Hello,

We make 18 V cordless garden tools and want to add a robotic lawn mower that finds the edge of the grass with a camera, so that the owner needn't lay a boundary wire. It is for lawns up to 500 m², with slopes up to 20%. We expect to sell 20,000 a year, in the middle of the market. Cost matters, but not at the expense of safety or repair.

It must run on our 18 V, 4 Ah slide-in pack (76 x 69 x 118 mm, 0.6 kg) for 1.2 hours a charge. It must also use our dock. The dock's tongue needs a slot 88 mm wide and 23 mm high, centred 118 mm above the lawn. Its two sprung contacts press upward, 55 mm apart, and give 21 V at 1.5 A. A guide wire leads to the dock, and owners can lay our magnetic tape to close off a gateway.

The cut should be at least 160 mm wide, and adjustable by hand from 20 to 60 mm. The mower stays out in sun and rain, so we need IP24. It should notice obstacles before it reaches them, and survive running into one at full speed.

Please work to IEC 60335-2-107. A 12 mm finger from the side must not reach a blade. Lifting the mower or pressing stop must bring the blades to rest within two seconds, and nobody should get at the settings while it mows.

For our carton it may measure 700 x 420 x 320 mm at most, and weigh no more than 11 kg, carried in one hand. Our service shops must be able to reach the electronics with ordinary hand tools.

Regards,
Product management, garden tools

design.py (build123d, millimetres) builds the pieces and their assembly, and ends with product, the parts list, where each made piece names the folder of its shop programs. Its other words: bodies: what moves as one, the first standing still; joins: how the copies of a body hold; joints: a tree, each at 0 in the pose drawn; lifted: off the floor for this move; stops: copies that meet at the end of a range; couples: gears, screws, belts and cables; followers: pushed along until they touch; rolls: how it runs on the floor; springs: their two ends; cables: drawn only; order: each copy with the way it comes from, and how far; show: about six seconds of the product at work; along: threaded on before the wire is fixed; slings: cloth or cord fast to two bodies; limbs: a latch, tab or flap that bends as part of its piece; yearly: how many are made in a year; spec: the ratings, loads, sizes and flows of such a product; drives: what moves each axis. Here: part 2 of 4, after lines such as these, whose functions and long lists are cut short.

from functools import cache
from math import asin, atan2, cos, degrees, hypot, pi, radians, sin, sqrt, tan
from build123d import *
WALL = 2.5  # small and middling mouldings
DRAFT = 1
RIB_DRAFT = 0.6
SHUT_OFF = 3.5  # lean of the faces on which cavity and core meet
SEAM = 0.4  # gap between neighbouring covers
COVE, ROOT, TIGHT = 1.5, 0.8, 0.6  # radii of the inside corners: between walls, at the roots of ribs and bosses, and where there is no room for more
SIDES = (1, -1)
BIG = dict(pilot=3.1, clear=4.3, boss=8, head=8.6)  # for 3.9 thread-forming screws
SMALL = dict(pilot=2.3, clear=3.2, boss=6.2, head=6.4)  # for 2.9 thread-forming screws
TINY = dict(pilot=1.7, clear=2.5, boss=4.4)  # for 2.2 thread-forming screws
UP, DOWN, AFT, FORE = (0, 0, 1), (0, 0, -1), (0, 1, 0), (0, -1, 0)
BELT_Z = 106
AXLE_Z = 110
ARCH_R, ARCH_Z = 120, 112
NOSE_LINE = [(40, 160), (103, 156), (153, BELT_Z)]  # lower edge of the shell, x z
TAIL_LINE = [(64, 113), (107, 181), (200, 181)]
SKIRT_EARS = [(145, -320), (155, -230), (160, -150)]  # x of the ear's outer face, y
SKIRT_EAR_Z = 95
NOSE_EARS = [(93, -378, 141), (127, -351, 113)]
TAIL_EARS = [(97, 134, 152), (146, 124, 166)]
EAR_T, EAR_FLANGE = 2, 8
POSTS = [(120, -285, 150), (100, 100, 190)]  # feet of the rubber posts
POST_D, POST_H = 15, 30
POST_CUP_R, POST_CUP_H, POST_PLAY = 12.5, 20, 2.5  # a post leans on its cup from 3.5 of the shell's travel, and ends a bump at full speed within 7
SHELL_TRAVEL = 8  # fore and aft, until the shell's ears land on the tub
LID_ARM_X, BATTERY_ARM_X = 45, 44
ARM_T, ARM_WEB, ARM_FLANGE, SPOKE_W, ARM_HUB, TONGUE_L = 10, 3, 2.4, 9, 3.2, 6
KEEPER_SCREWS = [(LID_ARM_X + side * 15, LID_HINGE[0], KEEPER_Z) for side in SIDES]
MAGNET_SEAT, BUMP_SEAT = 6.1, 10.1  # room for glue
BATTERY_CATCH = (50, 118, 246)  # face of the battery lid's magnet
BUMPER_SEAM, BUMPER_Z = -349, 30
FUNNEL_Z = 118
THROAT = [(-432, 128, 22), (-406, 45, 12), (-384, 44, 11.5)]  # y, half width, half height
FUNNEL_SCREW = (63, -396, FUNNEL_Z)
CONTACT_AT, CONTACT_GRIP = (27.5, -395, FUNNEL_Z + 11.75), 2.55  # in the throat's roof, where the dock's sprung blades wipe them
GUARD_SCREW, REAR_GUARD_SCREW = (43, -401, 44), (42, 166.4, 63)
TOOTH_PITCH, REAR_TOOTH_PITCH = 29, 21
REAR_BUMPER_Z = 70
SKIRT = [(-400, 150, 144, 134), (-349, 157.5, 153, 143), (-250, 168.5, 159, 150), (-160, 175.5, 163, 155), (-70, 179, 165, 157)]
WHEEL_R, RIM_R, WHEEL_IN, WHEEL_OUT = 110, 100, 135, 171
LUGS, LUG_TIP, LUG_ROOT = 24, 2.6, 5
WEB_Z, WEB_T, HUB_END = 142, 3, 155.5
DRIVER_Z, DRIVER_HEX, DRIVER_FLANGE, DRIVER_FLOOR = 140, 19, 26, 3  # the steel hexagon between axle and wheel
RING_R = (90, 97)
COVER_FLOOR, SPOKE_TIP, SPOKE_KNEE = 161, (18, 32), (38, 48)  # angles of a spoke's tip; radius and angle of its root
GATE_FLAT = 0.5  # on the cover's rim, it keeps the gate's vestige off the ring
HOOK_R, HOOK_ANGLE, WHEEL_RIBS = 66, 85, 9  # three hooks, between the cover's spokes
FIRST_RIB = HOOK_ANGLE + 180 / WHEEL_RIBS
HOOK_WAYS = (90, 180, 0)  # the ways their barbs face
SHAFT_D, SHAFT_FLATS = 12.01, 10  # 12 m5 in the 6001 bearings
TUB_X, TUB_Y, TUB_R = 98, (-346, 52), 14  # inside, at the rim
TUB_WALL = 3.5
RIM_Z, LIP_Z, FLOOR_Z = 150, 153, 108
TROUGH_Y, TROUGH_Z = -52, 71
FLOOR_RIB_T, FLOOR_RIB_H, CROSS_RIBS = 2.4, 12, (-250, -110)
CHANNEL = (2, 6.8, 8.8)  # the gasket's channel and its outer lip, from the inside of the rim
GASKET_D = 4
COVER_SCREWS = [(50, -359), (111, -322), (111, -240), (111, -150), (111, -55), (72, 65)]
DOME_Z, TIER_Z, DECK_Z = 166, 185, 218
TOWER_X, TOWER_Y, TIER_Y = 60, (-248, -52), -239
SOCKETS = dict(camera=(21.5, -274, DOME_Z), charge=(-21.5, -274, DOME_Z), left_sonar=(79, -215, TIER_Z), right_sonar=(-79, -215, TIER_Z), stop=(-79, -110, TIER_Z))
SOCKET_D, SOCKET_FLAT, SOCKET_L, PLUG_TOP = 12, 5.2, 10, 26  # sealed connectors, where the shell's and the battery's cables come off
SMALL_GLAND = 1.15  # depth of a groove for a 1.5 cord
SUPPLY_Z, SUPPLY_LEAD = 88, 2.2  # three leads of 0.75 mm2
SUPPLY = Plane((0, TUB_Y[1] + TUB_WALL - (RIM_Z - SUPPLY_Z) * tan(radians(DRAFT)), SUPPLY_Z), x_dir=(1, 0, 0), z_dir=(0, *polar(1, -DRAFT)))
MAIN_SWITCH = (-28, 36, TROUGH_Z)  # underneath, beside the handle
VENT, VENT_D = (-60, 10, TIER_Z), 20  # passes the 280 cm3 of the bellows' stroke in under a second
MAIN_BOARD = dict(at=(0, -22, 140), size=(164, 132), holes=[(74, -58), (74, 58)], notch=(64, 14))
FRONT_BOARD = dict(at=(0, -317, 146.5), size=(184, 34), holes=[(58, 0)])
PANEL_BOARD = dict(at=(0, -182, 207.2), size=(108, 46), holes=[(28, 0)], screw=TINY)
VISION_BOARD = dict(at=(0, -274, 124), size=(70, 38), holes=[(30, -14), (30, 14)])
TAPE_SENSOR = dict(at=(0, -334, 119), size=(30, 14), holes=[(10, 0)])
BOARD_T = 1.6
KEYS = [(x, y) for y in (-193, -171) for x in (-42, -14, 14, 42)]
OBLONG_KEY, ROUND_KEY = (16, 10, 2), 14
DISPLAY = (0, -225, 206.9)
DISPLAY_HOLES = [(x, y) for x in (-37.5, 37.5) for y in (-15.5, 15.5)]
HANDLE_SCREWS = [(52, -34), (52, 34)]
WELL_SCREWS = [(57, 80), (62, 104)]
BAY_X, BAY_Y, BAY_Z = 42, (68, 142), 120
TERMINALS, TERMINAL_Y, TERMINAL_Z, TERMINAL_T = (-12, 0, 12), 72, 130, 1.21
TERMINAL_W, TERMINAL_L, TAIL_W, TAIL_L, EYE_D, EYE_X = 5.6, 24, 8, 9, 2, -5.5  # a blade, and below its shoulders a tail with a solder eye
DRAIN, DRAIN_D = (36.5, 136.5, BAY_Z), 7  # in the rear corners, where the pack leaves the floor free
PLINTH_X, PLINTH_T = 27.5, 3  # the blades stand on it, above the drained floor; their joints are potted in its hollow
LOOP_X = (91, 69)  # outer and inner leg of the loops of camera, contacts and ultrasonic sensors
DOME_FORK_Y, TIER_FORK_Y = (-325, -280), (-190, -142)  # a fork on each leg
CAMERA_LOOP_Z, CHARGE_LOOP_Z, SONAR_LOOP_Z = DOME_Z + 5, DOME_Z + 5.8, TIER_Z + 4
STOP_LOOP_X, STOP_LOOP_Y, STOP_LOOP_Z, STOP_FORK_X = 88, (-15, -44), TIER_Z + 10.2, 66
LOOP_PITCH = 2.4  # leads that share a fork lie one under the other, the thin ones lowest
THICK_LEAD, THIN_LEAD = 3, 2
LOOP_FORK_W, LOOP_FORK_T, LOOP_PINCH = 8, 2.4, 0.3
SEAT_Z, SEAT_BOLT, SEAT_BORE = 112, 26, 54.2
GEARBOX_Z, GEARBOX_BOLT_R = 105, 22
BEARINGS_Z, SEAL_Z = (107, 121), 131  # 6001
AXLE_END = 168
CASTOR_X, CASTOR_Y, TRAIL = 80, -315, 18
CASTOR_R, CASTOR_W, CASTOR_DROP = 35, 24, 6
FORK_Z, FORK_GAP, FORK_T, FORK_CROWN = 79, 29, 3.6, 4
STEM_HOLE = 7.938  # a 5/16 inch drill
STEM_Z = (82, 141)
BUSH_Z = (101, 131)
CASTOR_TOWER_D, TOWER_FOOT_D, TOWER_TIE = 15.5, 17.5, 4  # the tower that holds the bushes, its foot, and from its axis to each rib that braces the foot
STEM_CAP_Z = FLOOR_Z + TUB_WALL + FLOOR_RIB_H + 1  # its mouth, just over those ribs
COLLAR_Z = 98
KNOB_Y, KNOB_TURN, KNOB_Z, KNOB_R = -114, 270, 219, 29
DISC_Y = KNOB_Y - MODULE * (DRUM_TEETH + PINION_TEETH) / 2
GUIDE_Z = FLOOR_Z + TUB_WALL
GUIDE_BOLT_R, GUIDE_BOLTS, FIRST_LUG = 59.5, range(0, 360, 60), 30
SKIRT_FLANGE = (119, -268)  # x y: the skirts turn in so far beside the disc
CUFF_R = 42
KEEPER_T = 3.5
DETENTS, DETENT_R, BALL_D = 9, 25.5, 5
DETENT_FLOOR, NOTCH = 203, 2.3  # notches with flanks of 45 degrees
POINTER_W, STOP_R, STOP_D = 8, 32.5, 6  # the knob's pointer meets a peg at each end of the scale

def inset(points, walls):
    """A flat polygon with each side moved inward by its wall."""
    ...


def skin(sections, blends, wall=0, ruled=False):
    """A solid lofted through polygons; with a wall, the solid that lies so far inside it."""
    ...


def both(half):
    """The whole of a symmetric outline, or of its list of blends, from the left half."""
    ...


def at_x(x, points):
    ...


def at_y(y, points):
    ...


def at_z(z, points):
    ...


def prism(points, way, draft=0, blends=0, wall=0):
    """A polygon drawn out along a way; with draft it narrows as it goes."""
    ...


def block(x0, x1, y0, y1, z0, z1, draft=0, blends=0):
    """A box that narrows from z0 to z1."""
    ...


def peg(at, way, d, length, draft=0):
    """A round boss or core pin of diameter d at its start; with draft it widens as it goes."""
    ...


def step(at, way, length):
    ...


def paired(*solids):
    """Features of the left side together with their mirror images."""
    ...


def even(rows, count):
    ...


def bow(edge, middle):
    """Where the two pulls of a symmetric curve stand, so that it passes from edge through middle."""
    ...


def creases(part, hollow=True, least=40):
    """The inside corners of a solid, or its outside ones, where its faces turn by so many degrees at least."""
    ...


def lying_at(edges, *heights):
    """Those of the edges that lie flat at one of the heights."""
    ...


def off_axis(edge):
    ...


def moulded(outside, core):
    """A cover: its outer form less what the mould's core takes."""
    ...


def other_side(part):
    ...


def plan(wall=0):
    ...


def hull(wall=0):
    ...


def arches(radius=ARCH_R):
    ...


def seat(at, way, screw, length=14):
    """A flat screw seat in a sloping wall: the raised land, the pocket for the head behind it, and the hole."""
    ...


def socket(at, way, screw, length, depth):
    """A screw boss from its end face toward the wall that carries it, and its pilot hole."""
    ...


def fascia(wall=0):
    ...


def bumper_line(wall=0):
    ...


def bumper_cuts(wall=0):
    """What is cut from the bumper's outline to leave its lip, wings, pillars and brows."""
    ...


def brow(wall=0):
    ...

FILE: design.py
def bumper_form(wall=0):
    def long_creases(part, hollow, least):
        """Along the lip, the notch, the brows and the pillars."""
        ahead = creases(part, hollow).filter_by_position(Axis.Y, -440, BUMPER_SEAM).filter_by_position(Axis.Z, BUMPER_Z, FUNNEL_Z)
        return ahead.filter_by(lambda edge: edge.length > least)

    lip, notch, *pillars = bumper_cuts(wall)
    with BuildPart() as form:
        add(bumper_line(wall))
        add([lip.cut(*paired(brow(wall))), notch, prism(at_x(-200, [(-440, 100 - wall), (-300, 108.4 - wall), (-300, 200), (-440, 200)]), (400, 0, 0))],
            mode=Mode.SUBTRACT, clean=False)
        if wall:
            fillet(long_creases(form.part, hollow=False, least=68), TIGHT)
        add(pillars, mode=Mode.SUBTRACT, clean=False)
        add(fascia(wall), clean=False)
        if wall:
            fillet(long_creases(form.part, hollow=False, least=44).filter_by(lambda edge: abs((edge % 0.5).Z) > 0.8), ROOT)  # up the pillars
        fillet(long_creases(form.part, hollow=not wall, least=44), TIGHT if wall else ROOT)
    return form.part


@cache
def front_bumper_outside():
    with BuildPart() as form:
        add(bumper_form(), clean=False)
        add(paired(seat(GUARD_SCREW, FORE, BIG, 6)[0]), clean=False)
        add(paired(peg(FUNNEL_SCREW, FORE, BIG["boss"] + 0.6, 8, DRAFT)), mode=Mode.SUBTRACT, clean=False)
    return form.part


@cache
def front_bumper_core():
    top = [(x, z - SEAM * 1.3) for x, z in NOSE_LINE]
    with BuildPart() as core:
        add(bumper_form(WALL), clean=False)
        add([prism(at_y(-445, both(top + [(200, top[-1][1]), (200, 200)])), (0, 140, 0), 0, both([None, 8, 6, 0, 0])),
             block(-200, 200, -445, -300, 0, BUMPER_Z), block(-200, 200, BUMPER_SEAM - SEAM, -300, 0, 200),
             prism(at_y(-380, both([(54, FUNNEL_Z - 18), (54, FUNNEL_Z + 18)])), (0, -50, 0), DRAFT, 3)], clean=False)
        bosses, pilots = zip(*(socket(at, FORE, BIG, 22, depth) for at, depth in zip(NOSE_EARS, (16, 11.6))))
        add(paired(*bosses, peg(step(FUNNEL_SCREW, AFT, WALL), FORE, BIG["boss"] + 5, 6, DRAFT)), mode=Mode.SUBTRACT, clean=False)
        add(paired(*pilots, *seat(GUARD_SCREW, FORE, BIG, 6)[1:], seat(FUNNEL_SCREW, FORE, BIG)[2]), clean=False)
    return core.part


def make_front_bumper():
    return moulded(front_bumper_outside(), front_bumper_core())


def nose_arc(middle, wall=0):
    """All that lies behind an upright arc across the nose."""
    sections = [at_z(z, both([(35, bow(y + 17, y)), (105, y + 17), (105, -340)])) for z, y in ((20, middle + 12), (170, middle - 5))]
    return skin(sections, both([None, 0, 0]), wall, ruled=True)


def funnel_frame(wall=0):
    with BuildPart() as frame:
        for middle, grow in ((-420, 0), (-412, 5)):
            rim = at_y(-430, both([(75 + grow / 2, 91 - grow * 1.3), (77 + grow / 3, 146 + grow)]))
            tier = prism(rim, (0, 60, 0), -2, 4, wall) & nose_arc(middle, wall)
            add(tier.fillet(ROOT, creases(tier, hollow=False).filter_by_position(Axis.Y, -430, -380)) if wall else tier, clean=False)
        if not wall:
            fillet(creases(frame.part), TIGHT)
    return frame.part


def funnel_throat(wall=0):
    return skin([at_y(y + wall, both([(x + wall, FUNNEL_Z - h - wall), (x + wall + 0.5, FUNNEL_Z + h + wall)])) for y, x, h in THROAT], 3, ruled=True)


@cache
def funnel_outside():
    with BuildPart() as throat:
        add(funnel_throat())
        fillet(throat.faces().sort_by(Axis.Y)[-1].edges(), WALL / 2)
    with BuildPart() as form:
        add(funnel_frame(), clean=False)
        add(throat.part, mode=Mode.SUBTRACT, clean=False)
    return form.part


@cache
def funnel_core():
    with BuildPart() as core:
        add(funnel_frame(WALL), clean=False)
        add(fascia(-0.3), clean=False)
        boss, pilot = socket(FUNNEL_SCREW, FORE, BIG, 16, 12)
        add(funnel_throat(WALL), mode=Mode.SUBTRACT, clean=False)
        fillet(creases(core.part, hollow=False).filter_by_position(Axis.X, -70, 70).filter_by_position(Axis.Y, -430, -402).filter_by_position(Axis.Z, 96, 141), ROOT)
        add(paired(boss), mode=Mode.SUBTRACT, clean=False)
        add(paired(pilot, peg(step(CONTACT_AT, DOWN, 1), UP, CONTACT_HOLE, WALL + 2)), clean=False)
    return core.part


def make_charging_funnel():
    return moulded(funnel_outside(), funnel_core())


def guard_form(wall=0):
    with BuildPart() as bar:
        add(skin([at_y(y, both([(79 + g, 54.6 + 0.7 * g), (101 + g, 33 - 0.7 * g)])) for y, g in ((-430, -1), (-375, 0))], 2, wall, ruled=True))
        add(bumper_line(5 + wall), mode=Mode.INTERSECT, clean=False)
        for k in range(-2, 3):
            x, y = k * TOOTH_PITCH, -425 + 1.3 * k * k
            side = [(y + 2, 53.7), (y, 42), (y + 4, 30), (y + 11, 28), (-385, 27), (-385, 54.2)]
            tooth = prism(at_x(x - 8, side), (16, 0, 0), 0, 2, wall * 0.8) & prism(at_y(-430, [(x - 4, 20), (x + 4, 20), (x + 4, 60), (x - 4, 60)]), (0, 60, 0), -DRAFT, 0, wall * 0.8)
            add(tooth, clean=False)
    return bar.part


@cache
def front_guard_outside():
    with BuildPart() as form:
        add(guard_form(), clean=False)
        add(paired(prism(at_y(-413.5, [(76, 47), (82, 47), (80, 52), (76, 54)]), (0, 8, 0), -DRAFT, 1)), clean=False)
    return form.part


@cache
def front_guard_core():
    with BuildPart() as core:
        add(guard_form(2.2), clean=False)
        add(fascia(-0.3), clean=False)
        boss, pilot = socket(GUARD_SCREW, FORE, BIG, 15, 12)
        add(paired(boss), mode=Mode.SUBTRACT, clean=False)
        add(paired(pilot), clean=False)
    return core.part


def make_front_guard():
    return moulded(front_guard_outside(), front_guard_core())


def rear_bumper_form(wall=0):
    recess = [[(72, 85), (86, 75), (156, 78), (157, 170), (104, 170), (80, 200)], [(78, 112), (96, 98), (146, 96), (150, 162), (98, 162), (76, 200)]]
    notch = [[(82, 71.5), (90, 40)], [(80, 70.5), (88, 40)]]
    with BuildPart() as cuts:
        add([skin([at_y(y, both(half)) for y, half in zip((185, 125), cut)], 3, -wall, ruled=True) for cut in (recess, notch)])
        add(plan(9 + wall), mode=Mode.SUBTRACT, clean=False)
    with BuildPart() as form:
        add(hull(wall), clean=False)
        add(block(-200, 200, 60, 200, 40, 190), mode=Mode.INTERSECT, clean=False)
        add(cuts.part, mode=Mode.SUBTRACT, clean=False)
        corners = creases(form.part, hollow=not wall).filter_by_position(Axis.Z, 45, 185).filter_by_position(Axis.X, -160, 160).filter_by_position(Axis.Y, 120, 200)
        fillet(corners, WALL / 2 if wall else ROOT)  # round the recess and the notch
    return form.part


@cache
def rear_bumper_outside():
    with BuildPart() as form:
        add(rear_bumper_form(), clean=False)
        add(paired(peg(REAR_GUARD_SCREW, AFT, SMALL["boss"] + 0.6, 6, DRAFT)), mode=Mode.SUBTRACT, clean=False)
    return form.part


@cache
def rear_bumper_core():
    top = [(x + SEAM / 2, z - SEAM * 1.2) for x, z in TAIL_LINE]
    foot = [(78, 55), (86, REAR_BUMPER_Z), (200, REAR_BUMPER_Z + 6), (200, 20)]
    with BuildPart() as core:
        add(rear_bumper_form(WALL), clean=False)
        add([prism(at_y(50, both(top + [(200, 220)])), (0, 150, 0), 0, both([4, 4, 0, 0])), prism(at_y(50, both(foot)), (0, 150, 0), 0, both([3, 3, 0, 0])), *arches()], clean=False)
        bosses, pilots = zip(*(socket(at, AFT, BIG, 25, depth) for at, depth in zip(TAIL_EARS, (16, 12))))
        add(paired(*bosses, peg(step(REAR_GUARD_SCREW, FORE, WALL), AFT, SMALL["boss"] + 4.4, 3.5, DRAFT)), mode=Mode.SUBTRACT, clean=False)
        add(paired(*pilots, seat(REAR_GUARD_SCREW, AFT, SMALL)[2]), clean=False)
    return core.part


def make_rear_bumper():
    return moulded(rear_bumper_outside(), rear_bumper_core())


def rear_guard_form(wall=0):
    with BuildPart() as bar:
        add(skin([at_y(y, both([(78.8 + g, 69.5 + g), (73.8 + g, 56 - g)])) for y, g in ((190, -0.3), (150, 0.4))], 2, wall, ruled=True))
        add(plan(wall), mode=Mode.INTERSECT, clean=False)
    return bar.part


@cache
def rear_guard_outside():
    with BuildPart() as form:
        add(rear_guard_form(), clean=False)
        add([prism(at_y(180 - 0.5 * k * k, [(k * REAR_TOOTH_PITCH + x, z) for x, z in ((-1.6, 57.5), (1.6, 57.5), (1.6, 68), (-1.6, 68))]), (0, -3.5, 0), -4, 1) for k in range(-3, 4)], clean=False)
    return form.part


@cache
def rear_guard_core():
    with BuildPart() as core:
        add(rear_guard_form(2), clean=False)
        fillet(creases(core.part, hollow=False).filter_by_position(Axis.Y, 160, 190), 1)
        add(plan(7.9), clean=False)
        boss, pilot = socket(REAR_GUARD_SCREW, AFT, SMALL, 10.5, 9)
        add(paired(boss), mode=Mode.SUBTRACT, clean=False)
        add(paired(pilot), clean=False)
    return core.part


def make_rear_guard():
    return moulded(rear_guard_outside(), rear_guard_core())


@cache
def skirt_wall(wall=0):
    sections = [at_y(y, [(belt, 115), (belt + 0.5, 80), (waist, 44), (foot, BUMPER_Z), (105, BUMPER_Z - 2), (105, 115)]) for y, belt, waist, foot in even(SKIRT, 6)]
    return skin(sections, [0, None, 4, 2, 0, 0], wall)


def skirt_feet(wall=0):
    """The runner under the front and the fin ahead of the wheel."""
    top, end = 35 + wall, -88 + 2 * wall  # their hollows open into the skirt and the wheel's arch
    runner = skin([at_x(105, [(-383, 29.3), (-383, 20), (-340, 21), (-298, 26), (-296, top + 1), (-347, top + 1), (-347, 29.3)]),
                   at_x(150, [(-377, 28.5), (-377, 22.5), (-340, 23), (-304, 27), (-300, top), (-346, top), (-346, 28.5)])], 1, wall, ruled=True)
    runner &= prism(at_z(10, [(100, -390), (136, -390), (145, -345), (147, -290), (100, -290)]), (0, 0, 40), 0, 0, wall)
    fin = skin([at_x(150, [(-200, 30.5), (end, 30.5), (end, 52), (-190, 50)]), at_x(185 - wall, [(-170, 31.5), (end - 2, 31.5), (end - 2, 38.5), (-168, 38.5)])], 1, wall, ruled=True)
    return [runner, fin.fillet(TIGHT, fin.faces().sort_by(Axis.X)[-1].edges()) if wall else fin]


@cache
def skirt_outside():
    with BuildPart() as form:
        add(skirt_wall(), clean=False)
        add(block(106, 138, BUMPER_SEAM - 8, BUMPER_SEAM + 3, BUMPER_Z - 2, BUMPER_Z + 1), clean=False)  # joins the floor to the runner's roof
        add(prism(at_y(BUMPER_SEAM - 0.5, [(165, 0), (90, 0), (90, 130), (165, 130)]), (0, -80, 0)).rotate(Axis((165, BUMPER_SEAM - 0.5, 0), UP), SHUT_OFF), mode=Mode.SUBTRACT, clean=False)
        add(skirt_feet(), clean=False)
        fillet(creases(form.part).filter_by_position(Axis.Y, -190, -90).filter_by_position(Axis.Z, 44, 50), ROOT)  # over the fin
        web = [(-121, 84), (-111, 58), (-96.5, 34), (-92.5, 34), (-109.5, 58), (-117.5, 84)]
        add(prism(at_x(160, web), (26, 0, 0), RIB_DRAFT, [0, None, 0, 0, None, 0]) & prism(at_y(-140, [(150, 25), (187, 25), (179, 90), (150, 90)]), (0, 70, 0)), clean=False)
        add([skin([at_x(160, [(y - 16, z - 1.3), (y + 0.5, z - 1.3), (y + 0.5, z + 1.3), (y - 16, z + 1.3)]),
                   at_x(188 - z / 8, [(y - 1.5, z - 1), (y + 0.5, z - 1), (y + 0.5, z + 1), (y - 1.5, z + 1)])], 0, ruled=True)
             for y, z in ((-115.5, 73), (-111, 63), (-106.5, 54), (-102, 46))], clean=False)
    with BuildPart() as label:
        add(prism(at_x(140, [(-341, 53), (-178, 47), (-166, 96), (-343, 98)]), (50, 0, 0), 0, 2))
        add(skirt_wall(0.5), mode=Mode.SUBTRACT, clean=False)
    return moulded(form.part, label.part)


def castor_room():
    return peg((0, 0, -10), UP, 2 * (CASTOR_R + TRAIL + 3), 55).moved(Pos(CASTOR_X, CASTOR_Y) * Rot(0, 0, 180))


@cache
def skirt_core():
    ahead = skin([at_x(x, [(-410, z), (BUMPER_SEAM, z), (BUMPER_SEAM, 130), (-410, 130)]) for x, z in ((90, BUMPER_Z - 0.8), (200, BUMPER_Z + 0.4))], 0, ruled=True)
    with BuildPart() as core:
        add(skirt_wall(WALL), clean=False)
        add(skirt_feet(2), clean=False)
        add([block(90, 200, -410, -60, BELT_Z - SEAM, 130), ahead, block(90, 112, -410, -60, 0, 130),
             block(90, 140, -294, SKIRT_FLANGE[1], 0, 130), block(90, SKIRT_FLANGE[0], -280, -60, 0, 130),
             block(90, 200, -410, -384, 0, 130), peg((90, 0, ARCH_Z), (1, 0, 0), 2 * ARCH_R + 1, 110, -RIB_DRAFT), block(90, 200, -87, -60, 0, 130),
             castor_room()], clean=False)
        bosses, pilots = zip(*(socket((x, y, SKIRT_EAR_Z), (1, 0, 0), BIG, 16, 13) for x, y in SKIRT_EARS))
        add(list(bosses), mode=Mode.SUBTRACT, clean=False)
        add(list(pilots), clean=False)
    return core.part


def make_left_skirt():
    return moulded(skirt_outside(), skirt_core())


def make_right_skirt():
    return other_side(make_left_skirt())


# ---------------------------------------------------------------- drive wheels
def turned(points):
    """A solid of revolution about z from its section (radius, z)."""
    return Solid.revolve(Face(Wire.make_polygon([(r, 0, z) for r, z in points])), 360, Axis.Z)


def around(solids, count, first=0):
    return [solid.rotate(Axis.Z, first + 360 * k / count) for k in range(count) for solid in solids]


def at_hooks(solid):
    return [solid.rotate(Axis.Z, way).moved(Pos(*polar(HOOK_R, HOOK_ANGLE + 120 * k))) for k, way in enumerate(HOOK_WAYS)]


def hexagon(flats, z):
    return at_z(z, [polar(flats / sqrt(3), FIRST_RIB + 60 * k) for k in range(6)])


def make_drive_wheel():
    web, ledge = WEB_Z + WEB_T, WHEEL_OUT - 2.6
    with BuildPart() as wheel:
        with BuildSketch(Plane.XZ):
            with BuildLine():
                Polyline((0, WEB_Z), (RIM_R - 3, WEB_Z), (RIM_R - 2.8, WHEEL_IN), (RIM_R + 0.5, WHEEL_IN), (RIM_R, WHEEL_OUT), (RING_R[1] + 0.4, WHEEL_OUT),
                         (RING_R[1] - 0.1, web), (0, web), close=True)
            make_face()
        revolve(axis=Axis.Z)
        fillet(creases(wheel.part), COVE)
        add(prism(hexagon(DRIVER_HEX + 6, web), (0, 0, HUB_END - web), RIB_DRAFT))
        lug = [(RIM_R - 1, -LUG_ROOT / 2 - 0.4), (RIM_R + 2.5, -LUG_ROOT / 2 + 0.4), (WHEEL_R, -LUG_TIP / 2), (WHEEL_R, LUG_TIP / 2), (RIM_R + 2.5, LUG_ROOT / 2 - 0.4), (RIM_R - 1, LUG_ROOT / 2 + 0.4)]
        add(around([prism(at_z(WHEEL_IN, lug), (0, 0, WHEEL_OUT - WHEEL_IN - 0.5), 0.55, [0, 2, 0.7, 0.7, 2, 0])], LUGS))
        spoke = [(8, web - 1), (98, web - 1), (98, ledge), (92.5, ledge), (86, 155), (8, 155)]
        add(around([skin([[(r, side * (1.15 - (z - web) * 0.011), z) for r, z in spoke] for side in SIDES], 0, ruled=True)], WHEEL_RIBS, FIRST_RIB))
        add(turned([(39, web - 1), (41.4, web - 1), (41.2, 154), (39.2, 154)]))
        corners = creases(wheel.part)
        fillet(corners - lying_at(corners, 154, 155, ledge, WHEEL_OUT - 0.5), ROOT)
        add([prism(hexagon(DRIVER_HEX - 0.06, WEB_Z), (0, 0, HUB_END - WEB_Z)), prism(hexagon(DRIVER_HEX + 1, WEB_Z), (0, 0, 1), 45)], mode=Mode.SUBTRACT)
        add(at_hooks(block(-3.4, 0.15, -5.4, 5.4, WEB_Z, web + 1, -DRAFT)), mode=Mode.SUBTRACT)
    return wheel.part


def make_wheel_ring():
    inner, outer = RING_R
    with BuildPart() as ring:
        with BuildSketch(Plane.XZ):
            with BuildLine():
                Polyline((inner - 1.3, WHEEL_OUT - 2.6), (outer, WHEEL_OUT - 2.6), (outer - 0.1, WHEEL_OUT), (outer - 1, WHEEL_OUT + 0.8), (inner + 0.7, WHEEL_OUT + 0.8),
                         (inner + 0.2, WHEEL_OUT - 1.2), (inner - 1.2, WHEEL_OUT - 1.2), close=True)
            make_face()
        revolve(axis=Axis.Z)
        fork = [block(93, 96, side * 1.8 - 0.8, side * 1.8 + 0.8, WHEEL_OUT - 2.6, WHEEL_OUT - 5, DRAFT) for side in SIDES]  # astride a rib
        add(around(fork, 3, FIRST_RIB))
    return ring.part


def spokes(wall=0):
    face = [polar(*p) for k in range(3) for p in ((RING_R[0] + 8, SPOKE_TIP[0] + 1 + 120 * k), (RING_R[0] + 8, SPOKE_TIP[1] - 2 + 120 * k), (SPOKE_KNEE[0], SPOKE_KNEE[1] + 120 * k))]
    return prism(at_z(WHEEL_OUT + 0.3 - wall, inset_flat(face, wall * 0.45)), (0, 0, -13), -36)


def inset_flat(points, by):
    return [(p.X, p.Y) for p in inset([Vector(p) for p in points], [by] * len(points))]


def make_wheel_cover():
    lip, top, t = RING_R[0], WHEEL_OUT + 0.3, 2.2
    with BuildPart() as dish:
        add(turned([(0, COVER_FLOOR), (81, COVER_FLOOR), (83, COVER_FLOOR + 6.5), (lip - 1.5, top), (lip, top), (lip, top + 2), (0, top + 2)]))
        add(spokes(), mode=Mode.SUBTRACT)
    with BuildPart() as room:
        add(spokes(t))
        add(turned([(0, COVER_FLOOR - 5), (81.2, COVER_FLOOR - 5), (80.9, top), (0, top)]), mode=Mode.INTERSECT)
    with BuildPart() as cover:
        add(turned([(0, COVER_FLOOR - t), (82.8, COVER_FLOOR - t), (85, COVER_FLOOR + 5), (lip - 1.7, WHEEL_OUT - 2.6), (lip - 1.6, WHEEL_OUT - 1.2), (lip, WHEEL_OUT - 1.2), (lip - 0.1, top), (0, top)]))
        add([dish.part, room.part], mode=Mode.SUBTRACT)
        fillet(creases(cover.part).filter_by(lambda edge: off_axis(edge) < lip - 3), t / 2)
        add(block(-20, 20, lip - GATE_FLAT, lip + 1, WHEEL_OUT - 2, top + 1, -DRAFT), mode=Mode.SUBTRACT)
        hook = [(-2.2, COVER_FLOOR - 1), (0.2, COVER_FLOOR - 1), (0, WEB_Z), (0.8, WEB_Z - 0.05), (0.8, WEB_Z - 0.7), (-0.6, WEB_Z - 3.5), (-1.7, WEB_Z - 3.5)]
        add(at_hooks(skin([[(r, s * (4.7 + (z - WEB_Z) * 0.011), z) for r, z in hook] for s in SIDES], 0, ruled=True)))
    return cover.part

# ---------------------------------------------------------------- chassis
def rounded(x, y0, y1, radius, z):
    """A level rectangle with round corners, symmetric about the middle."""
    face = Face(Wire.make_polygon(at_z(z, [(-x, y0), (x, y0), (x, y1), (-x, y1)])))
    return face.fillet_2d(radius, face.vertices())


def tub_plan(grow, z):
    return rounded(TUB_X + grow, TUB_Y[0] - grow, TUB_Y[1] + grow, TUB_R + grow, z)


def left_and_right(places):
    return [(side * x, *rest) for x, *rest in places for side in SIDES]


def board_holes(board):
    x0, y0, z = board["at"]
    return [(x0 + x, y0 + y, z) for x, y in left_and_right(board["holes"])]


def pillar(at, foot):
    """A tall screw boss on the floor, and the pilot and the core that hollow it from both ends."""
    x, y, z = at
    tall = z - foot > 20
    cuts = [peg(step(at, UP, 1), DOWN, SMALL["pilot"], 10.5 if tall else z - foot - 1)]
    if tall:
        cuts.append(peg((x, y, z - 11.5), DOWN, 4.2, z - foot - 11, RIB_DRAFT))
    return peg(at, DOWN, SMALL["boss"] + 1, z - foot - 1, RIB_DRAFT), cuts


def rim_ears(z0, z1):
    """The tabs outside the gasket that carry the cover's screws."""
    tabs = []
    for x, y in COVER_SCREWS:
        dx, dy = (-7, 0) if x > TUB_X else (0, 7 if y < 0 else -7)
        tabs.append(block(x - 5.5 + min(dx, 0), x + 5.5, y - 5.5 + min(dy, 0), y + 5.5 + max(dy, 0), z0, z1, 0, 4))
    return paired(*tabs)


def seat_bolts():
    return [(y, AXLE_Z + z) for y in (-SEAT_BOLT, SEAT_BOLT) for z in (-SEAT_BOLT, SEAT_BOLT)]


def panel_hole(flat=True):
    """Through a wall of the chassis, from its outer face: the hole, with a flat that clocks a socket, and the groove for its O-ring."""
    hole = peg((0, 0, 0), DOWN, SOCKET_D + 0.2, TUB_WALL + 0.5)
    return [hole & block(-9, SOCKET_FLAT + 0.1, -9, 9, -9, 1) if flat else hole, peg((0, 0, 0), DOWN, SOCKET_D + 4, SMALL_GLAND)]


def post_cup(at):
    """Its cone centres the post's foot as the shell is lowered, and its rim is the post's bump stop."""
    foot, rim = POST_D / 2 + 0.2, POST_D / 2 + POST_PLAY
    return turned([(foot, -1), (POST_CUP_R, -1), (POST_CUP_R - 0.3, POST_CUP_H), (rim + 0.7, POST_CUP_H), (rim, POST_CUP_H - 1), (rim - 0.3, 4), (foot, 1)]).moved(Pos(at))


def tub_form(wall=0):
    """A shallow floor over the cutting unit, and a trough for the wheel motors."""
    with BuildPart() as form:
        extrude(tub_plan(TUB_WALL - wall, RIM_Z), amount=TROUGH_Z + wall - RIM_Z, taper=DRAFT)
        add(block(-110, 110, -360, TROUGH_Y + wall, 60, FLOOR_Z + wall, DRAFT), mode=Mode.SUBTRACT)
        fillet(creases(form.part), COVE + wall)
        corners = creases(form.part, hollow=False)
        fillet(corners - lying_at(corners, RIM_Z), COVE if wall else 2 * COVE)
    return form.part

def make_chassis_tub():
    under, floor = RIM_Z - 3, FLOOR_Z + TUB_WALL
    with BuildPart() as room:
        add(tub_form(TUB_WALL))
        extrude(tub_plan(0, RIM_Z), amount=5)
    with BuildPart() as channel:
        extrude(tub_plan(CHANNEL[1], RIM_Z) - tub_plan(CHANNEL[0], RIM_Z), amount=5)
        fillet(lying_at(channel.edges(), RIM_Z), ROOT)
    with BuildPart() as tub:
        add(tub_form())
        extrude(tub_plan(CHANNEL[2], under), amount=LIP_Z - under)
        fillet(lying_at(creases(tub.part), under), COVE)
        (fx, fy, _), (rx, ry, rz) = POSTS
        add(rim_ears(under, RIM_Z) + paired(block(TUB_X + 2, fx + 13, fy - 13, fy + 13, under, RIM_Z, 0, 10), block(48, rx + 16, 40, ry + 16, under, RIM_Z, 0, 10)))
        x, y, _ = NOSE_EARS[0]
        add(paired(block(x - 13, x + 12, y + EAR_T + EAR_FLANGE + SHELL_TRAVEL, TUB_Y[0] + 12, under, RIM_Z, 0, 3)))  # the shell's last stops
        add(channel.part, mode=Mode.SUBTRACT)  # for the gasket
        gussets = [[(x, 54, under + 1), (x, ry + 12, under + 1), (x, ry + 12, under - 4), (x, 54, 100)] for x in (69, 84)]
        add(paired(*(skin([[(x + s * (0.9 + (z - 100) * 0.012), y, z) for x, y, z in g] for s in SIDES], 0, ruled=True) for g in gussets)))
        fillet(tub.edges(Select.NEW), ROOT)
        braces = [[(TUB_X + 2, y, under + 1), (fx + 8, y, under + 1), (fx + 8, y, under - 2), (TUB_X + 2, y, 118)] for y in (fy - 8, fy + 8)]
        add(paired(*(skin([[(x, y + s * (0.9 + (z - 118) * 0.012), z) for x, y, z in g] for s in SIDES], 0, ruled=True) for g in braces)))
        fillet(tub.edges(Select.NEW), ROOT)
        add(paired(peg((rx, ry, rz), DOWN, 2 * POST_CUP_R + 0.6, rz - RIM_Z + 1, 3)))  # pedestals of the rear posts
        fillet(tub.edges(Select.NEW), ROOT)
        add(paired(*(post_cup(at) for at in POSTS), block(TUB_X + CHANNEL[2] - 1, fx - POST_CUP_R + 2, fy - 5, fy + 5, RIM_Z, LIP_Z, DRAFT)))
        fins = [(x, TROUGH_Y - 22, TROUGH_Y + 2) for x in range(-75, 76, 25)] + [(x, -304, -283) for x in (-18, 0, 18)]
        add([block(x - 1.3, x + 1.3, y0, y1, FLOOR_Z + 1, TROUGH_Z + 4, RIB_DRAFT) for x, y0, y1 in fins])  # keep hands and stones out of the room over the shield
        fillet(tub.edges(Select.NEW), ROOT)
        add(paired(peg((TUB_X + 1.5, 0, AXLE_Z), (1, 0, 0), 62.5, SEAT_Z - TUB_X - 1.5, -RIB_DRAFT)))
        fillet(tub.edges(Select.NEW), COVE)
        add(paired(*(peg((SEAT_Z, y, z), (-1, 0, 0), BIG["boss"], SEAT_Z - TUB_X - 1, RIB_DRAFT) for y, z in seat_bolts())))
        add(room.part, mode=Mode.SUBTRACT)
        half, top = FLOOR_RIB_T / 2, floor + FLOOR_RIB_H
        ribs = [block(44.5, TUB_X + 1, y - half, y + half, floor - 1, top, RIB_DRAFT) for y in CROSS_RIBS]
        for aside in (-TOWER_TIE, TOWER_TIE):  # pairs of ribs tie a castor's tower to the front wall, the side wall and the first cross rib
            x, y = CASTOR_X + aside, CASTOR_Y + aside
            ribs += [block(x - half, x + half, TUB_Y[0] - 1, CROSS_RIBS[0], floor - 1, top, RIB_DRAFT), block(CASTOR_X, TUB_X + 1, y - half, y + half, floor - 1, top, RIB_DRAFT)]
        add(paired(block(CASTOR_X - half, CASTOR_X + half, CROSS_RIBS[0], -88, floor - 1, top, RIB_DRAFT).fuse(*ribs)))
        add(paired(peg((CASTOR_X, CASTOR_Y, top), DOWN, TOWER_FOOT_D, FLOOR_RIB_H + 1, RIB_DRAFT)))
        fillet(creases(tub.part, least=30).filter_by_position(Axis.Z, floor - 0.1, top + 0.1).filter_by_position(Axis.Y, TUB_Y[0], -87).filter_by_position(Axis.X, -TUB_X, TUB_X), ROOT)
        pillars = [pillar(at, TROUGH_Z if at[1] > TROUGH_Y else FLOOR_Z) for board in (MAIN_BOARD, FRONT_BOARD, VISION_BOARD, TAPE_SENSOR) for at in board_holes(board)]
        bosses = [socket((x, y, LIP_Z), DOWN, BIG, 16, 13.5) for x, y in left_and_right(COVER_SCREWS)]
        bosses += [socket((x, y, RIM_Z), DOWN, BIG, 14, 11.5) for x, y in left_and_right(WELL_SCREWS)]
        bosses += [socket((x, DISC_Y + y, GUIDE_Z), DOWN, BIG, 14, 11.5) for x, y in (polar(GUIDE_BOLT_R, a) for a in GUIDE_BOLTS)]
        add([post for post, _ in pillars] + paired(*(peg((x, y, TROUGH_Z + 16), DOWN, BIG["boss"], 15, RIB_DRAFT) for x, y in HANDLE_SCREWS)))
        fillet(tub.edges(Select.NEW), ROOT)
        add([boss for boss, _ in bosses])
        add(paired(peg((CASTOR_X, CASTOR_Y, BUSH_Z[1]), DOWN, CASTOR_TOWER_D, BUSH_Z[1] - top + 1, RIB_DRAFT),
                   peg((CASTOR_X, CASTOR_Y, BUSH_Z[0]), UP, CASTOR_TOWER_D, FLOOR_Z - BUSH_Z[0] + 1, RIB_DRAFT)))
        fillet(tub.edges(Select.NEW), ROOT)
        holes = [cut for _, cuts in pillars for cut in cuts] + [pilot for _, pilot in bosses]
        holes += paired(*(peg((x, y, TROUGH_Z), UP, BIG["pilot"], 13.5) for x, y in HANDLE_SCREWS), *(peg((SEAT_Z, y, z), (-1, 0, 0), BIG["pilot"], 11.5) for y, z in seat_bolts()))
        holes += paired(peg((TUB_X - 3, 0, AXLE_Z), (1, 0, 0), SEAT_BORE, 20), peg((SEAT_Z - 2.8, 0, AXLE_Z), (1, 0, 0), 57.2, 3))
        holes += paired(peg((CASTOR_X, CASTOR_Y, BUSH_Z[0]), UP, 9, 30), peg((CASTOR_X, CASTOR_Y, BUSH_Z[0]), UP, 10, 10), peg((CASTOR_X, CASTOR_Y, BUSH_Z[1]), DOWN, 10, 10))
        holes += paired(peg((rx, ry, rz - 3), DOWN, 2 * POST_CUP_R - 5, rz - RIM_Z + 1, 3), *(peg((x, y, z), DOWN, 4.5, 3.5) for x, y, z in POSTS))
        holes += [peg((0, DISC_Y, GUIDE_Z), DOWN, 2 * CUFF_R + 7, TUB_WALL, DRAFT)]
        holes += [cut.moved(SUPPLY.location) for cut in panel_hole()] + [cut.moved(Pos(MAIN_SWITCH) * Rot(180, 0, 0)) for cut in panel_hole(flat=False)]
        add(holes, mode=Mode.SUBTRACT)
        add(turned([(49, floor - 1.5), (51.8, floor - 1.5), (51.8, floor), (49, floor)]).moved(Pos(0, DISC_Y)), mode=Mode.SUBTRACT)  # groove for O-ring 98 x 2
    return tub.part


def make_main_gasket():
    """Silicone of 40 Shore A; the cover lands on the lips and bosses when it has squeezed it by a quarter."""
    middle = (CHANNEL[0] + CHANNEL[1]) / 2
    with BuildPart() as gasket:
        extrude(tub_plan(middle + 1.6, RIM_Z) - tub_plan(middle - 1.6, RIM_Z), amount=GASKET_D)
        chamfer(gasket.edges().group_by(Axis.Z)[-1], 1)
    return gasket.part


def cover_tiers(wall=0):
    """Low over the nose, higher over the boards, and a tower under the keypad."""
    with BuildPart() as tiers:
        extrude(tub_plan(2.4 - wall, LIP_Z), amount=TIER_Z - wall - LIP_Z, taper=1.5)
        add(block(-110, 110, -360, TIER_Y + wall, DOME_Z - wall, TIER_Z, -1.5), mode=Mode.SUBTRACT)
        extrude(rounded(TOWER_X + 2 - wall, TOWER_Y[0] - 2 + wall, TOWER_Y[1] + 2 - wall, 9 - wall, LIP_Z), amount=DECK_Z - wall - LIP_Z, taper=1.5)
        corners = creases(tiers.part, hollow=False)
        fillet(corners - lying_at(corners, LIP_Z), COVE if wall else 2 * COVE)
        fillet(creases(tiers.part), COVE)
    return tiers.part


def loop_fork(x, y, foot, d, level, turn=0):
    """A slotted rib that pinches a lead of diameter d at its level, and lets it go when the shell is lifted off."""
    half, top = (d - LOOP_PINCH) / 2, level + d / 2 + 2
    slot = [(half + (z - level) * tan(radians(RIB_DRAFT)), z) for z in (foot + 1.5, top - 1.2)] + [(half + 0.9, top)]
    with BuildPart() as fork:
        add(block(-LOOP_FORK_W / 2, LOOP_FORK_W / 2, -LOOP_FORK_T / 2, LOOP_FORK_T / 2, foot, top, RIB_DRAFT))
        add(prism(at_y(-LOOP_FORK_T, both(slot)), (0, 2 * LOOP_FORK_T, 0)), mode=Mode.SUBTRACT)
    return fork.part.moved(Pos(x, y) * Rot(0, 0, turn))


def loop_forks():
    """They keep the slack of the shell's leads from the wheels, the castors and the disc."""
    forks = [loop_fork(sign * x, y, DOME_Z, d, level) for x, y in zip(LOOP_X, DOME_FORK_Y) for sign, d, level in ((1, THICK_LEAD, CAMERA_LOOP_Z), (-1, THIN_LEAD, CHARGE_LOOP_Z))]
    forks += [loop_fork(x, y, TIER_Z, THICK_LEAD, SONAR_LOOP_Z) for x, y in left_and_right(zip(LOOP_X, TIER_FORK_Y))]
    forks += [loop_fork(sign * STOP_FORK_X, STOP_LOOP_Y[1], TIER_Z, THIN_LEAD, STOP_LOOP_Z, 90) for sign in SIDES]
    return forks + [loop_fork(STOP_FORK_X, STOP_LOOP_Y[0], TIER_Z, THIN_LEAD, STOP_LOOP_Z - LOOP_PITCH, 90)]


def make_chassis_cover():
    under = DECK_Z - TUB_WALL
    with BuildPart() as cover:
        extrude(tub_plan(CHANNEL[2], LIP_Z), amount=3)
        add(rim_ears(LIP_Z, LIP_Z + 3))
        add(cover_tiers())
        fillet(lying_at(creases(cover.part), LIP_Z + 3), COVE)
        add(cover_tiers(TUB_WALL), mode=Mode.SUBTRACT)
        add(paired(*(block(60, 97, y - 1.2, y + 1.2, TIER_Z - 2, TIER_Z - 13, RIB_DRAFT) for y in (-185, -135, -85))))
        fillet(cover.edges(Select.NEW), ROOT)
        add(loop_forks())
        fillet(lying_at(creases(cover.part), DOME_Z, TIER_Z), ROOT)
        panel = [socket((x, y, z + BOARD_T), UP, TINY, under - z, 7) for x, y, z in board_holes(PANEL_BOARD)]
        display = [socket((x, DISPLAY[1] + y, DISPLAY[2]), UP, TINY, under - DISPLAY[2] + 1, 7) for x, y in DISPLAY_HOLES]
        add([boss for boss, _ in panel + display] + [peg((0, KNOB_Y, DECK_Z - 10), UP, 18, 9, DRAFT), peg((0, KNOB_Y + DETENT_R, DETENT_FLOOR - 2), UP, 9.4, under - DETENT_FLOOR + 3, DRAFT)])
        x, y = polar(STOP_R, KNOB_TURN / 2 - 90 + degrees(asin((POINTER_W + STOP_D + 0.1) / 2 / STOP_R)))
        add(paired(peg((x, KNOB_Y + y, DECK_Z), UP, STOP_D, 4.5, -RIB_DRAFT)) + [peg((0, KNOB_Y + DETENT_R, DECK_Z), UP, 9, 0.5)])
        holes = [pilot for _, pilot in panel + display] + [peg((x, y, LIP_Z), UP, BIG["clear"], 3) for x, y in left_and_right(COVER_SCREWS)]
        holes += [cut.moved(Pos(at)) for at in SOCKETS.values() for cut in panel_hole()]
        holes += [peg(VENT, DOWN, VENT_D, TUB_WALL), peg(VENT, DOWN, VENT_D + 4, SMALL_GLAND)]
        holes += [peg((0, KNOB_Y, DECK_Z), DOWN, 12.4, 10), peg((0, KNOB_Y, DECK_Z), DOWN, 14.4, 2.2),
                  peg((0, KNOB_Y + DETENT_R, DETENT_FLOOR), UP, BALL_D + 0.1, DECK_Z + 1 - DETENT_FLOOR, RIB_DRAFT)]
        holes += [key_shape(x, y, under, DECK_Z + 1, -KEY_RELIEF).mirror(Plane.XY.offset((under + DECK_Z) / 2)) for x, y in KEYS]
        holes += [block(-33, 33, DISPLAY[1] - 9, DISPLAY[1] + 9, under, DECK_Z, -DRAFT), block(-36.2, 36.2, DISPLAY[1] - 12.2, DISPLAY[1] + 12.2, DECK_Z - 1, DECK_Z)]
        add(holes, mode=Mode.SUBTRACT)
        with BuildSketch(Plane.XY.offset(DECK_Z)):
            with Locations((0, KNOB_Y)):
                with PolarLocations(KNOB_R + 8, DETENTS, -90 - KNOB_TURN / 2, KNOB_TURN, endpoint=True):
                    Rectangle(6, 1.6)
        extrude(amount=-0.5, mode=Mode.SUBTRACT)  # the height scale
    return cover.part


def key_shape(x, y, z0, z1, wall=0, draft=DRAFT):
    """Oblong keys stand in the front row, round ones in the rear."""
    if y == KEYS[0][1]:
        half_x, half_y = (size / 2 - wall for size in OBLONG_KEY[:2])
        return block(x - half_x, x + half_x, y - half_y, y + half_y, z0, z1, draft, OBLONG_KEY[2])
    return peg((x, y, z0), UP, ROUND_KEY - 2 * wall, z1 - z0, -draft)


WINDOW, WINDOW_T = (72, 24, 1.5), 1  # width, length and corner
FILM, FILM_T, FILM_Y = (114, 88, 1), 0.254, -200  # taped to the deck round the keys and the window, it seals them; its corners are nearly square
PILLOW_H, PILLOW_RIM = 0.6, 3  # embossed over each key, higher than its stroke, so that the film bends with 2 to 4 N and isn't stretched
SWITCH_H, KEY_GAP, KEY_STROKE, KEY_RELIEF = 4.3, 0.2, 0.45, 2


def make_key_mat():
    """Eight plungers that end under the film's pillows, on a skin with a pip on each switch."""
    x, y, z = PANEL_BOARD["at"]
    width, length = PANEL_BOARD["size"]
    board, under = z + BOARD_T, DECK_Z - TUB_WALL
    with BuildPart() as mat:
        extrude(rounded(width / 2, y - length / 2 + 2, y + length / 2 - 2, 4, board), amount=under - board)
        add([key_shape(kx, ky, under, DECK_Z + PILLOW_H, PILLOW_RIM) for kx, ky in KEYS])
        extrude(rounded(width / 2 - 1.6, y - length / 2 + 3.6, y + length / 2 - 3.6, 2.4, board), amount=under - board - 0.8, mode=Mode.SUBTRACT)
        add([peg((kx, ky, board + SWITCH_H + KEY_GAP), UP, 3.5, 1, DRAFT) for kx, ky in KEYS])
        add([peg((hx, hy, board), UP, TINY["boss"] + 0.6, 8) for hx, hy, _ in board_holes(PANEL_BOARD)], mode=Mode.SUBTRACT)
    return mat.part


def die_cut(size, thickness):
    with BuildPart() as sheet:
        with BuildSketch():
            RectangleRounded(*size)
        extrude(amount=thickness)
    return sheet.part


def make_display_window():
    return die_cut(WINDOW, WINDOW_T)


def pillows(z):
    return [key_shape(x, y, z, z + PILLOW_H, -PILLOW_H, 45).moved(Pos(0, -FILM_Y)) for x, y in KEYS]


def make_panel_film():
    with BuildPart() as film:
        add(die_cut(FILM, FILM_T))
        add(pillows(FILM_T))
        add(pillows(0), mode=Mode.SUBTRACT)
    return film.part


def make_hinge_keeper():
    x, y, z = KEEPER_SCREWS[0]
    with BuildPart() as keeper:
        with BuildSketch(Plane.XY.offset(z)):
            with Locations((0, y - 2)):
                RectangleRounded(2 * x + 12, 16, 3)
            with Locations(*[(side * LID_ARM_X, y + 4) for side in SIDES]):
                Rectangle(ARM_T + 1.6, 20, mode=Mode.SUBTRACT)
            with Locations(*[at[:2] for at in left_and_right(KEEPER_SCREWS)]):
                Circle(SMALL["clear"] / 2, mode=Mode.SUBTRACT)
        extrude(amount=-KEEPER_T)
    return keeper.part


def make_battery_well():
    (front, rear), top = BAY_Y, 232
    slope = prism(at_x(-60, [(front + 14, top + 1), (front + 32, 216), (rear + 10, 212), (rear + 10, top + 1)]), (120, 0, 0), 0, [0, 12, 0, 0])
    with BuildPart() as well:
        outer = rounded(BAY_X + 3.8, front - 3.8, rear + 3.8, 7, RIM_Z)
        extrude(outer, amount=top - RIM_Z, taper=RIB_DRAFT)
        extrude(outer, amount=BAY_Z - 3 - RIM_Z, taper=DRAFT)
        fillet(lying_at(well.edges(), BAY_Z - 3), COVE + 3)
        add(slope, mode=Mode.SUBTRACT)
        x, y, z = BATTERY_CATCH
        add(peg((x, y, z - 0.8), DOWN, 12, z - RIM_Z - 1.8, RIB_DRAFT))
        fillet(creases(well.part).filter_by(lambda edge: edge.length > 30), 2)
        walls = well.part
        add(prism(at_z(RIM_Z, both([(70, front - 10), (70, rear + 8), (30, rear + 16)])), (0, 0, 3), RIB_DRAFT, 5))  # its flange is an apron against spray from below
        fillet(lying_at(creases(well.part), RIM_Z, RIM_Z + 3), COVE)
        add(prism(at_z(RIM_Z - 3, both([(70.1, front + 4), (70.1, rear + 20)])), (0, 0, 9), RIB_DRAFT, 5), mode=Mode.INTERSECT)
        add(walls)
        extrude(rounded(BAY_X, front, rear, 4, BAY_Z), amount=top - BAY_Z, taper=-RIB_DRAFT, mode=Mode.SUBTRACT)
        fillet(lying_at(well.edges(), BAY_Z), COVE)
        rail = [(26.3, front - 2), (30, front - 2), (30, 77.7), (21.3, 77.7), (21.3, 74), (26.3, 74)]
        add(paired(prism(at_z(BAY_Z - 1, rail), (0, 0, 100), 0.55)))
        fillet(creases(well.part).filter_by(lambda edge: (edge @ 0.5).Y < front + 10 and abs((edge @ 0.5).X) < BAY_X and (edge @ 0.5).Z < BAY_Z + 90), ROOT)
        plinth = TERMINAL_Z + PLINTH_T
        add(block(-PLINTH_X, PLINTH_X, front - 2, TERMINAL_Y + 5.9, BAY_Z - 1, plinth, RIB_DRAFT))
        fillet(lying_at(creases(well.part), plinth).filter_by_position(Axis.Y, front - 1, TERMINAL_Y + 3), TIGHT)
        add(paired(block(TERMINALS[2] / 2 - 0.8, TERMINALS[2] / 2 + 0.8, front - 1, TERMINAL_Y + 5, plinth, plinth + 1.5, DRAFT)))  # ribs between the poles
        t, w = TERMINAL_T / 2 - 0.015, TERMINAL_W / 2 - 0.015
        holes = [cut for tx in TERMINALS for cut in (block(tx - t, tx + t, TERMINAL_Y - w, TERMINAL_Y + w, TERMINAL_Z, plinth),
                                                     block(tx - t - 0.5, tx + t + 0.5, TERMINAL_Y - w - 0.5, TERMINAL_Y + w + 0.5, TERMINAL_Z, TERMINAL_Z + 0.6, 45))]
        holes += [potting_room(BAY_Z - 3)] + [peg((sx, sy, RIM_Z), UP, BIG["clear"], 3) for sx, sy in left_and_right(WELL_SCREWS)]
        holes += [peg((x, y, z), DOWN, MAGNET_SEAT, 3.8), peg((x, y, z - 6), DOWN, 6.4, z - 6 - RIM_Z + COVE, RIB_DRAFT)]
        holes += paired(peg(DRAIN, DOWN, DRAIN_D, 3))
        add(holes + [latch_window()], mode=Mode.SUBTRACT)
    return well.part


def potting_room(mouth):
    half = TAIL_W / 2 + 0.15
    return block(PLINTH_T - PLINTH_X, PLINTH_X - PLINTH_T, TERMINAL_Y - half, TERMINAL_Y + half, TERMINAL_Z, mouth, -RIB_DRAFT)


def lead_joints():
    """Where the battery's leads are soldered to the terminals' eyes."""
    return [(x + (TERMINAL_T + SUPPLY_LEAD) / 2, TERMINAL_Y, TERMINAL_Z + EYE_X) for x in TERMINALS]


def make_potting():
    with BuildPart() as resin:
        add(potting_room(BAY_Z - 2))
        add([block(x - TERMINAL_T / 2, x + TERMINAL_T / 2, TERMINAL_Y - TAIL_W / 2, TERMINAL_Y + TAIL_W / 2, TERMINAL_Z - TAIL_L, TERMINAL_Z) for x in TERMINALS], mode=Mode.SUBTRACT)
        add([peg(at, DOWN, SUPPLY_LEAD + 0.1, 10) for at in lead_joints()], mode=Mode.SUBTRACT)
    return resin.part


def latch_window():
    return prism(at_y(BAY_Y[0] + 1, [(-9, 215), (9, 215), (9, 224), (-9, 224)]), (0, -8, 0), -DRAFT)


def make_handle():
    x, low = HANDLE_SCREWS[0][0], TROUGH_Z - 14
    with BuildPart() as handle:
        add(prism(at_z(TROUGH_Z, both([(x - 10, 122), (x - 10, -44), (x + 10, -44), (x + 10, 146)])), (0, 0, low - TROUGH_Z), 4, both([8, 5, 5, 18])))
        add(prism(at_z(TROUGH_Z + 1, both([(x - 7, 125), (x - 7, -41), (x + 7, -41), (x + 7, 143)])), (0, 0, low + 2 - TROUGH_Z), 4, both([9, 3, 3, 16])), mode=Mode.SUBTRACT)
        fillet(creases(handle.part), COVE)
        add(paired(*(block(x - 8.5, x + 8.5, y - 1.1, y + 1.1, low + 1, TROUGH_Z - 0.5, RIB_DRAFT) for y in (-10, 12, 56, 78, 100))))
        add([block(rx - 1.1, rx + 1.1, 123.5, 144.5, low + 1, TROUGH_Z - 0.5, RIB_DRAFT) for rx in (-30, -10, 10, 30)])
        fillet(creases(handle.part).filter_by(lambda edge: (edge @ 0.5).Z < TROUGH_Z - 0.6), ROOT)
        add(paired(*(peg((sx, sy, TROUGH_Z), DOWN, 14, 12.5, 2) for sx, sy in HANDLE_SCREWS)))
        add(paired(*(cut for sx, sy in HANDLE_SCREWS for cut in (peg((sx, sy, TROUGH_Z - 3), DOWN, BIG["head"], 12, 2), peg((sx, sy, TROUGH_Z), DOWN, BIG["clear"], 4)))), mode=Mode.SUBTRACT)
    return handle.part


def bare_board(board):
    with BuildPart() as laminate:
        with BuildSketch():
            RectangleRounded(*board["size"], 3)
            if "notch" in board:  # lets the battery's and the wheel motors' leads up
                with Locations((0, board["size"][1] / 2)):
                    RectangleRounded(board["notch"][0], 2 * board["notch"][1], 3, mode=Mode.SUBTRACT)
            with Locations(*left_and_right(board["holes"])):
                Circle(board.get("screw", SMALL)["clear"] / 2, mode=Mode.SUBTRACT)
        extrude(amount=BOARD_T)
    return laminate.part


def make_main_board():
    return bare_board(MAIN_BOARD)


def make_front_board():
    return bare_board(FRONT_BOARD)


def make_panel_board():
    return bare_board(PANEL_BOARD)


CONTACT_HEAD = [(2, 0), (5, 0), (5, 0.9), (4.2, 1.6), (0, 1.6)]  # on an M4 stud
CONTACT_L, CONTACT_NECK, CONTACT_HOLE = 11, 1.6, 4.3


def terminal_corners():
    """x, y and radius, round the flat blade; its shoulders lie on x = 0."""
    half = [(-TAIL_L, TAIL_W / 2, 1), (0, TAIL_W / 2, 0.6), (0, TERMINAL_W / 2, 0.5), (TERMINAL_L, TERMINAL_W / 2, 2)]
    return [(x, -y, r) for x, y, r in half] + half[::-1]


def make_battery_terminal():
    with BuildPart() as terminal:
        with BuildSketch() as flat:
            Polygon(*[corner[:2] for corner in terminal_corners()], align=None)
            for x, y, r in terminal_corners():
                fillet(flat.vertices().sort_by_distance((x, y, 0))[0], r)
            with Locations((EYE_X, 0)):
                Circle(EYE_D / 2, mode=Mode.SUBTRACT)
        extrude(amount=TERMINAL_T)
    return terminal.part


def make_charging_contact():
    with BuildPart() as stud:
        add(turned([(0, -CONTACT_L), (2, -CONTACT_L), *CONTACT_HEAD]))
    return stud.part


RAIN_PIN = [(0, -9), (1.2, -9), (1.5, -8.5), (1.5, 0), (2.5, 0), (2.5, 0.7), (1.9, 1.3), (0, 1.3)]


def make_rain_pin():
    with BuildPart() as pin:
        add(turned(RAIN_PIN))
    return pin.part


def make_stem_cap():
    """Stretched over a castor's tower, it closes the stem's bore off from the electronics."""
    low, top = STEM_CAP_Z, STEM_Z[1] + 3.6
    with BuildPart() as cap:
        add(turned([(7.8, low), (9.2, low), (8.9, top + 0.3), (8.2, top + 1), (0, top + 1), (0, top), (7.3, top), (7.5, BUSH_Z[1] + 2), (7.5, low + 1)]))
    return cap.part


def make_sonar_sleeve():
    with BuildPart() as sleeve:
        add(turned([(7, -0.6), (7, -1.5), (7.8, -1.5), (7.8, -10), (9.3, -10), (10, -4.2), (9.5, -3.9), (9.5, -0.6), (12, -0.6), (12, 1.4), (10.8, 1.8), (8.2, 0.4)]))
    return sleeve.part


# ---------------------------------------------------------------- wheel drives
def gearbox_bolts():
    return [polar(GEARBOX_BOLT_R, 90 * k) for k in range(4)]


BEARING_SEAT_D, BEARING_SHOULDER = 28, BEARINGS_Z[1] + 8.15  # H7 for two 6001, with end float


def make_bearing_housing():
    face, shoulder, r = SEAT_Z + 3, BEARING_SHOULDER, BEARING_SEAT_D / 2
    with BuildPart() as housing:
        with BuildSketch(Plane.XY.offset(SEAT_Z)):
            RectangleRounded(2 * SEAT_BOLT + 13, 2 * SEAT_BOLT + 13, 6.5)
        extrude(amount=3)
        add(turned([(0, GEARBOX_Z), (16.8, GEARBOX_Z), (17, SEAT_Z), (17.2, face), (17, shoulder + 2), (14.2, shoulder + 3), (14, SEAL_Z + 7.5), (0, SEAL_Z + 7.5)]))
        add(turned([(24.5, SEAT_Z), (24.7, GEARBOX_Z + 0.5), (26.4, GEARBOX_Z + 0.5), (26.9, GEARBOX_Z + 1.5), (27, SEAT_Z)]))  # pilot in the tub's seat
        fillet(lying_at(creases(housing.part), SEAT_Z, face).filter_by(lambda edge: off_axis(edge) < 26), TIGHT)
        add([peg((x, y, GEARBOX_Z), UP, 8, SEAT_Z - GEARBOX_Z, RIB_DRAFT).fuse(block(-1.6, 1.6, -1.6, 1.6, GEARBOX_Z + 0.5, SEAT_Z, -RIB_DRAFT).moved(Pos(x * 0.8, y * 0.8))) for x, y in gearbox_bolts()])
        gusset = [(16, face), (30, face), (30, face + 1), (16, shoulder)]
        add(around([skin([[(r, s * (1.2 - (z - face) * 0.015), z) for r, z in gusset] for s in SIDES], 0, ruled=True)], 4, 45))
        add(turned([(0, GEARBOX_Z), (r + 0.5, GEARBOX_Z), (r, GEARBOX_Z + 0.8), (r, shoulder), (10, shoulder), (10, SEAL_Z), (11, SEAL_Z), (11, SEAL_Z + 7), (11.3, SEAL_Z + 7.5), (0, SEAL_Z + 7.5)]),
            mode=Mode.SUBTRACT)  # seats of two 6001 and a 12 x 22 x 7 seal
        with Locations(Plane.XY.offset(face)):
            with Locations(*gearbox_bolts()):
                Hole(2.25, face - GEARBOX_Z)
            with GridLocations(2 * SEAT_BOLT, 2 * SEAT_BOLT, 2, 2):
                Hole(BIG["clear"] / 2, 3)
    return housing.part


AXLE_START, AXLE_DRIVE_D, AXLE_DRIVE_FLATS, COLLAR_D = 93, 10, 8, 15
AXLE_NECK = HUB_END - DRIVER_FLOOR  # the nut clamps the driver's floor on this shoulder, steel on steel
FLATS_Z, DRIVER_PLAY, DRIVER_HOLE = DRIVER_Z - 0.5, 0.06, 8.2
AXLE_FLATS = SHAFT_FLATS - 0.2  # milled flats go into a sintered socket, and each scatters by 0.07
AXLE_PROFILE = [(AXLE_DRIVE_D / 2 - 0.6, AXLE_START), (AXLE_DRIVE_D / 2, AXLE_START + 0.6), (AXLE_DRIVE_D / 2, BEARINGS_Z[0] - 0.5), (SHAFT_D / 2 - 0.5, BEARINGS_Z[0] - 0.5),
                (SHAFT_D / 2, BEARINGS_Z[0]), (SHAFT_D / 2, BEARINGS_Z[0] + 8), (COLLAR_D / 2, BEARINGS_Z[0] + 8), (COLLAR_D / 2, BEARINGS_Z[1]), (SHAFT_D / 2, BEARINGS_Z[1]),
                (SHAFT_D / 2, AXLE_NECK - 1.5), (SHAFT_D / 2 - 0.5, AXLE_NECK), (3.1, AXLE_NECK), (3.1, AXLE_NECK + 2), (4, AXLE_NECK + 2), (4, AXLE_END - 0.9), (3.1, AXLE_END)]


def make_wheel_axle():
    with BuildPart() as axle:
        add(turned([(0, AXLE_START), *AXLE_PROFILE, (0, AXLE_END)]))
        add(paired(block(AXLE_FLATS / 2, 9, -9, 9, FLATS_Z, AXLE_NECK + 1), block(AXLE_DRIVE_FLATS / 2, 9, -9, 9, AXLE_START - 1, GEARBOX_Z)), mode=Mode.SUBTRACT)
    return axle.part


def driver_socket(z0, z1):
    return peg((0, 0, z0), UP, SHAFT_D + DRIVER_PLAY, z1 - z0) & block(-SHAFT_FLATS / 2, SHAFT_FLATS / 2, -9, 9, z0, z1)


def make_wheel_driver():
    """It takes the torque from the axle's flats and spreads it over the wheel's hexagon, at 5 MPa; the wheel lies between its flange and the washer."""
    with BuildPart() as driver:
        add(peg((0, 0, DRIVER_Z), UP, DRIVER_FLANGE, WEB_Z - DRIVER_Z))
        add(prism(hexagon(DRIVER_HEX, WEB_Z), (0, 0, HUB_END - WEB_Z)))
        add(driver_socket(DRIVER_Z, AXLE_NECK), mode=Mode.SUBTRACT)
        with Locations((0, 0, HUB_END)):
            Hole(DRIVER_HOLE / 2)
    return driver.part


# ---------------------------------------------------------------- castors
def make_castor_fork():
    half, foot = FORK_GAP / 2, CASTOR_R - 9
    with BuildPart() as fork:
        add(prism(at_x(-25, [(-12, FORK_Z), (-11.5, FORK_Z - 7), (TRAIL - 10, foot), (TRAIL + 9, foot), (TRAIL + 12, FORK_Z)]), (50, 0, 0), 0, [0, 3, 7, 7, 0]))
        add(block(-half - FORK_T - 0.45, half + FORK_T + 0.45, -30, 50, FORK_Z, foot - 1, RIB_DRAFT), mode=Mode.INTERSECT)
        add(prism(at_y(-30, both([(half + 0.1, foot - 2), (half - 0.45, FORK_Z - FORK_CROWN)])), (0, 80, 0), 0, both([0, 3])), mode=Mode.SUBTRACT)
        add(peg((0, 0, COLLAR_Z), DOWN, 15, COLLAR_Z - FORK_Z, DRAFT))
        for length, angle in ((17, 0), (17, 180), (28, 90)):
            gusset = [(6, FORK_Z), (length, FORK_Z), (length, FORK_Z + 1), (6, COLLAR_Z - 2)]
            add(skin([[(r, s * (1.4 - (z - FORK_Z) * 0.015), z) for r, z in gusset] for s in SIDES], 0, ruled=True).rotate(Axis.Z, angle))
        add([peg((0, 0, COLLAR_Z), DOWN, STEM_HOLE, COLLAR_Z - FORK_Z + FORK_CROWN), peg((-25, TRAIL, CASTOR_R), (1, 0, 0), 8.1, 50)], mode=Mode.SUBTRACT)
    return fork.part
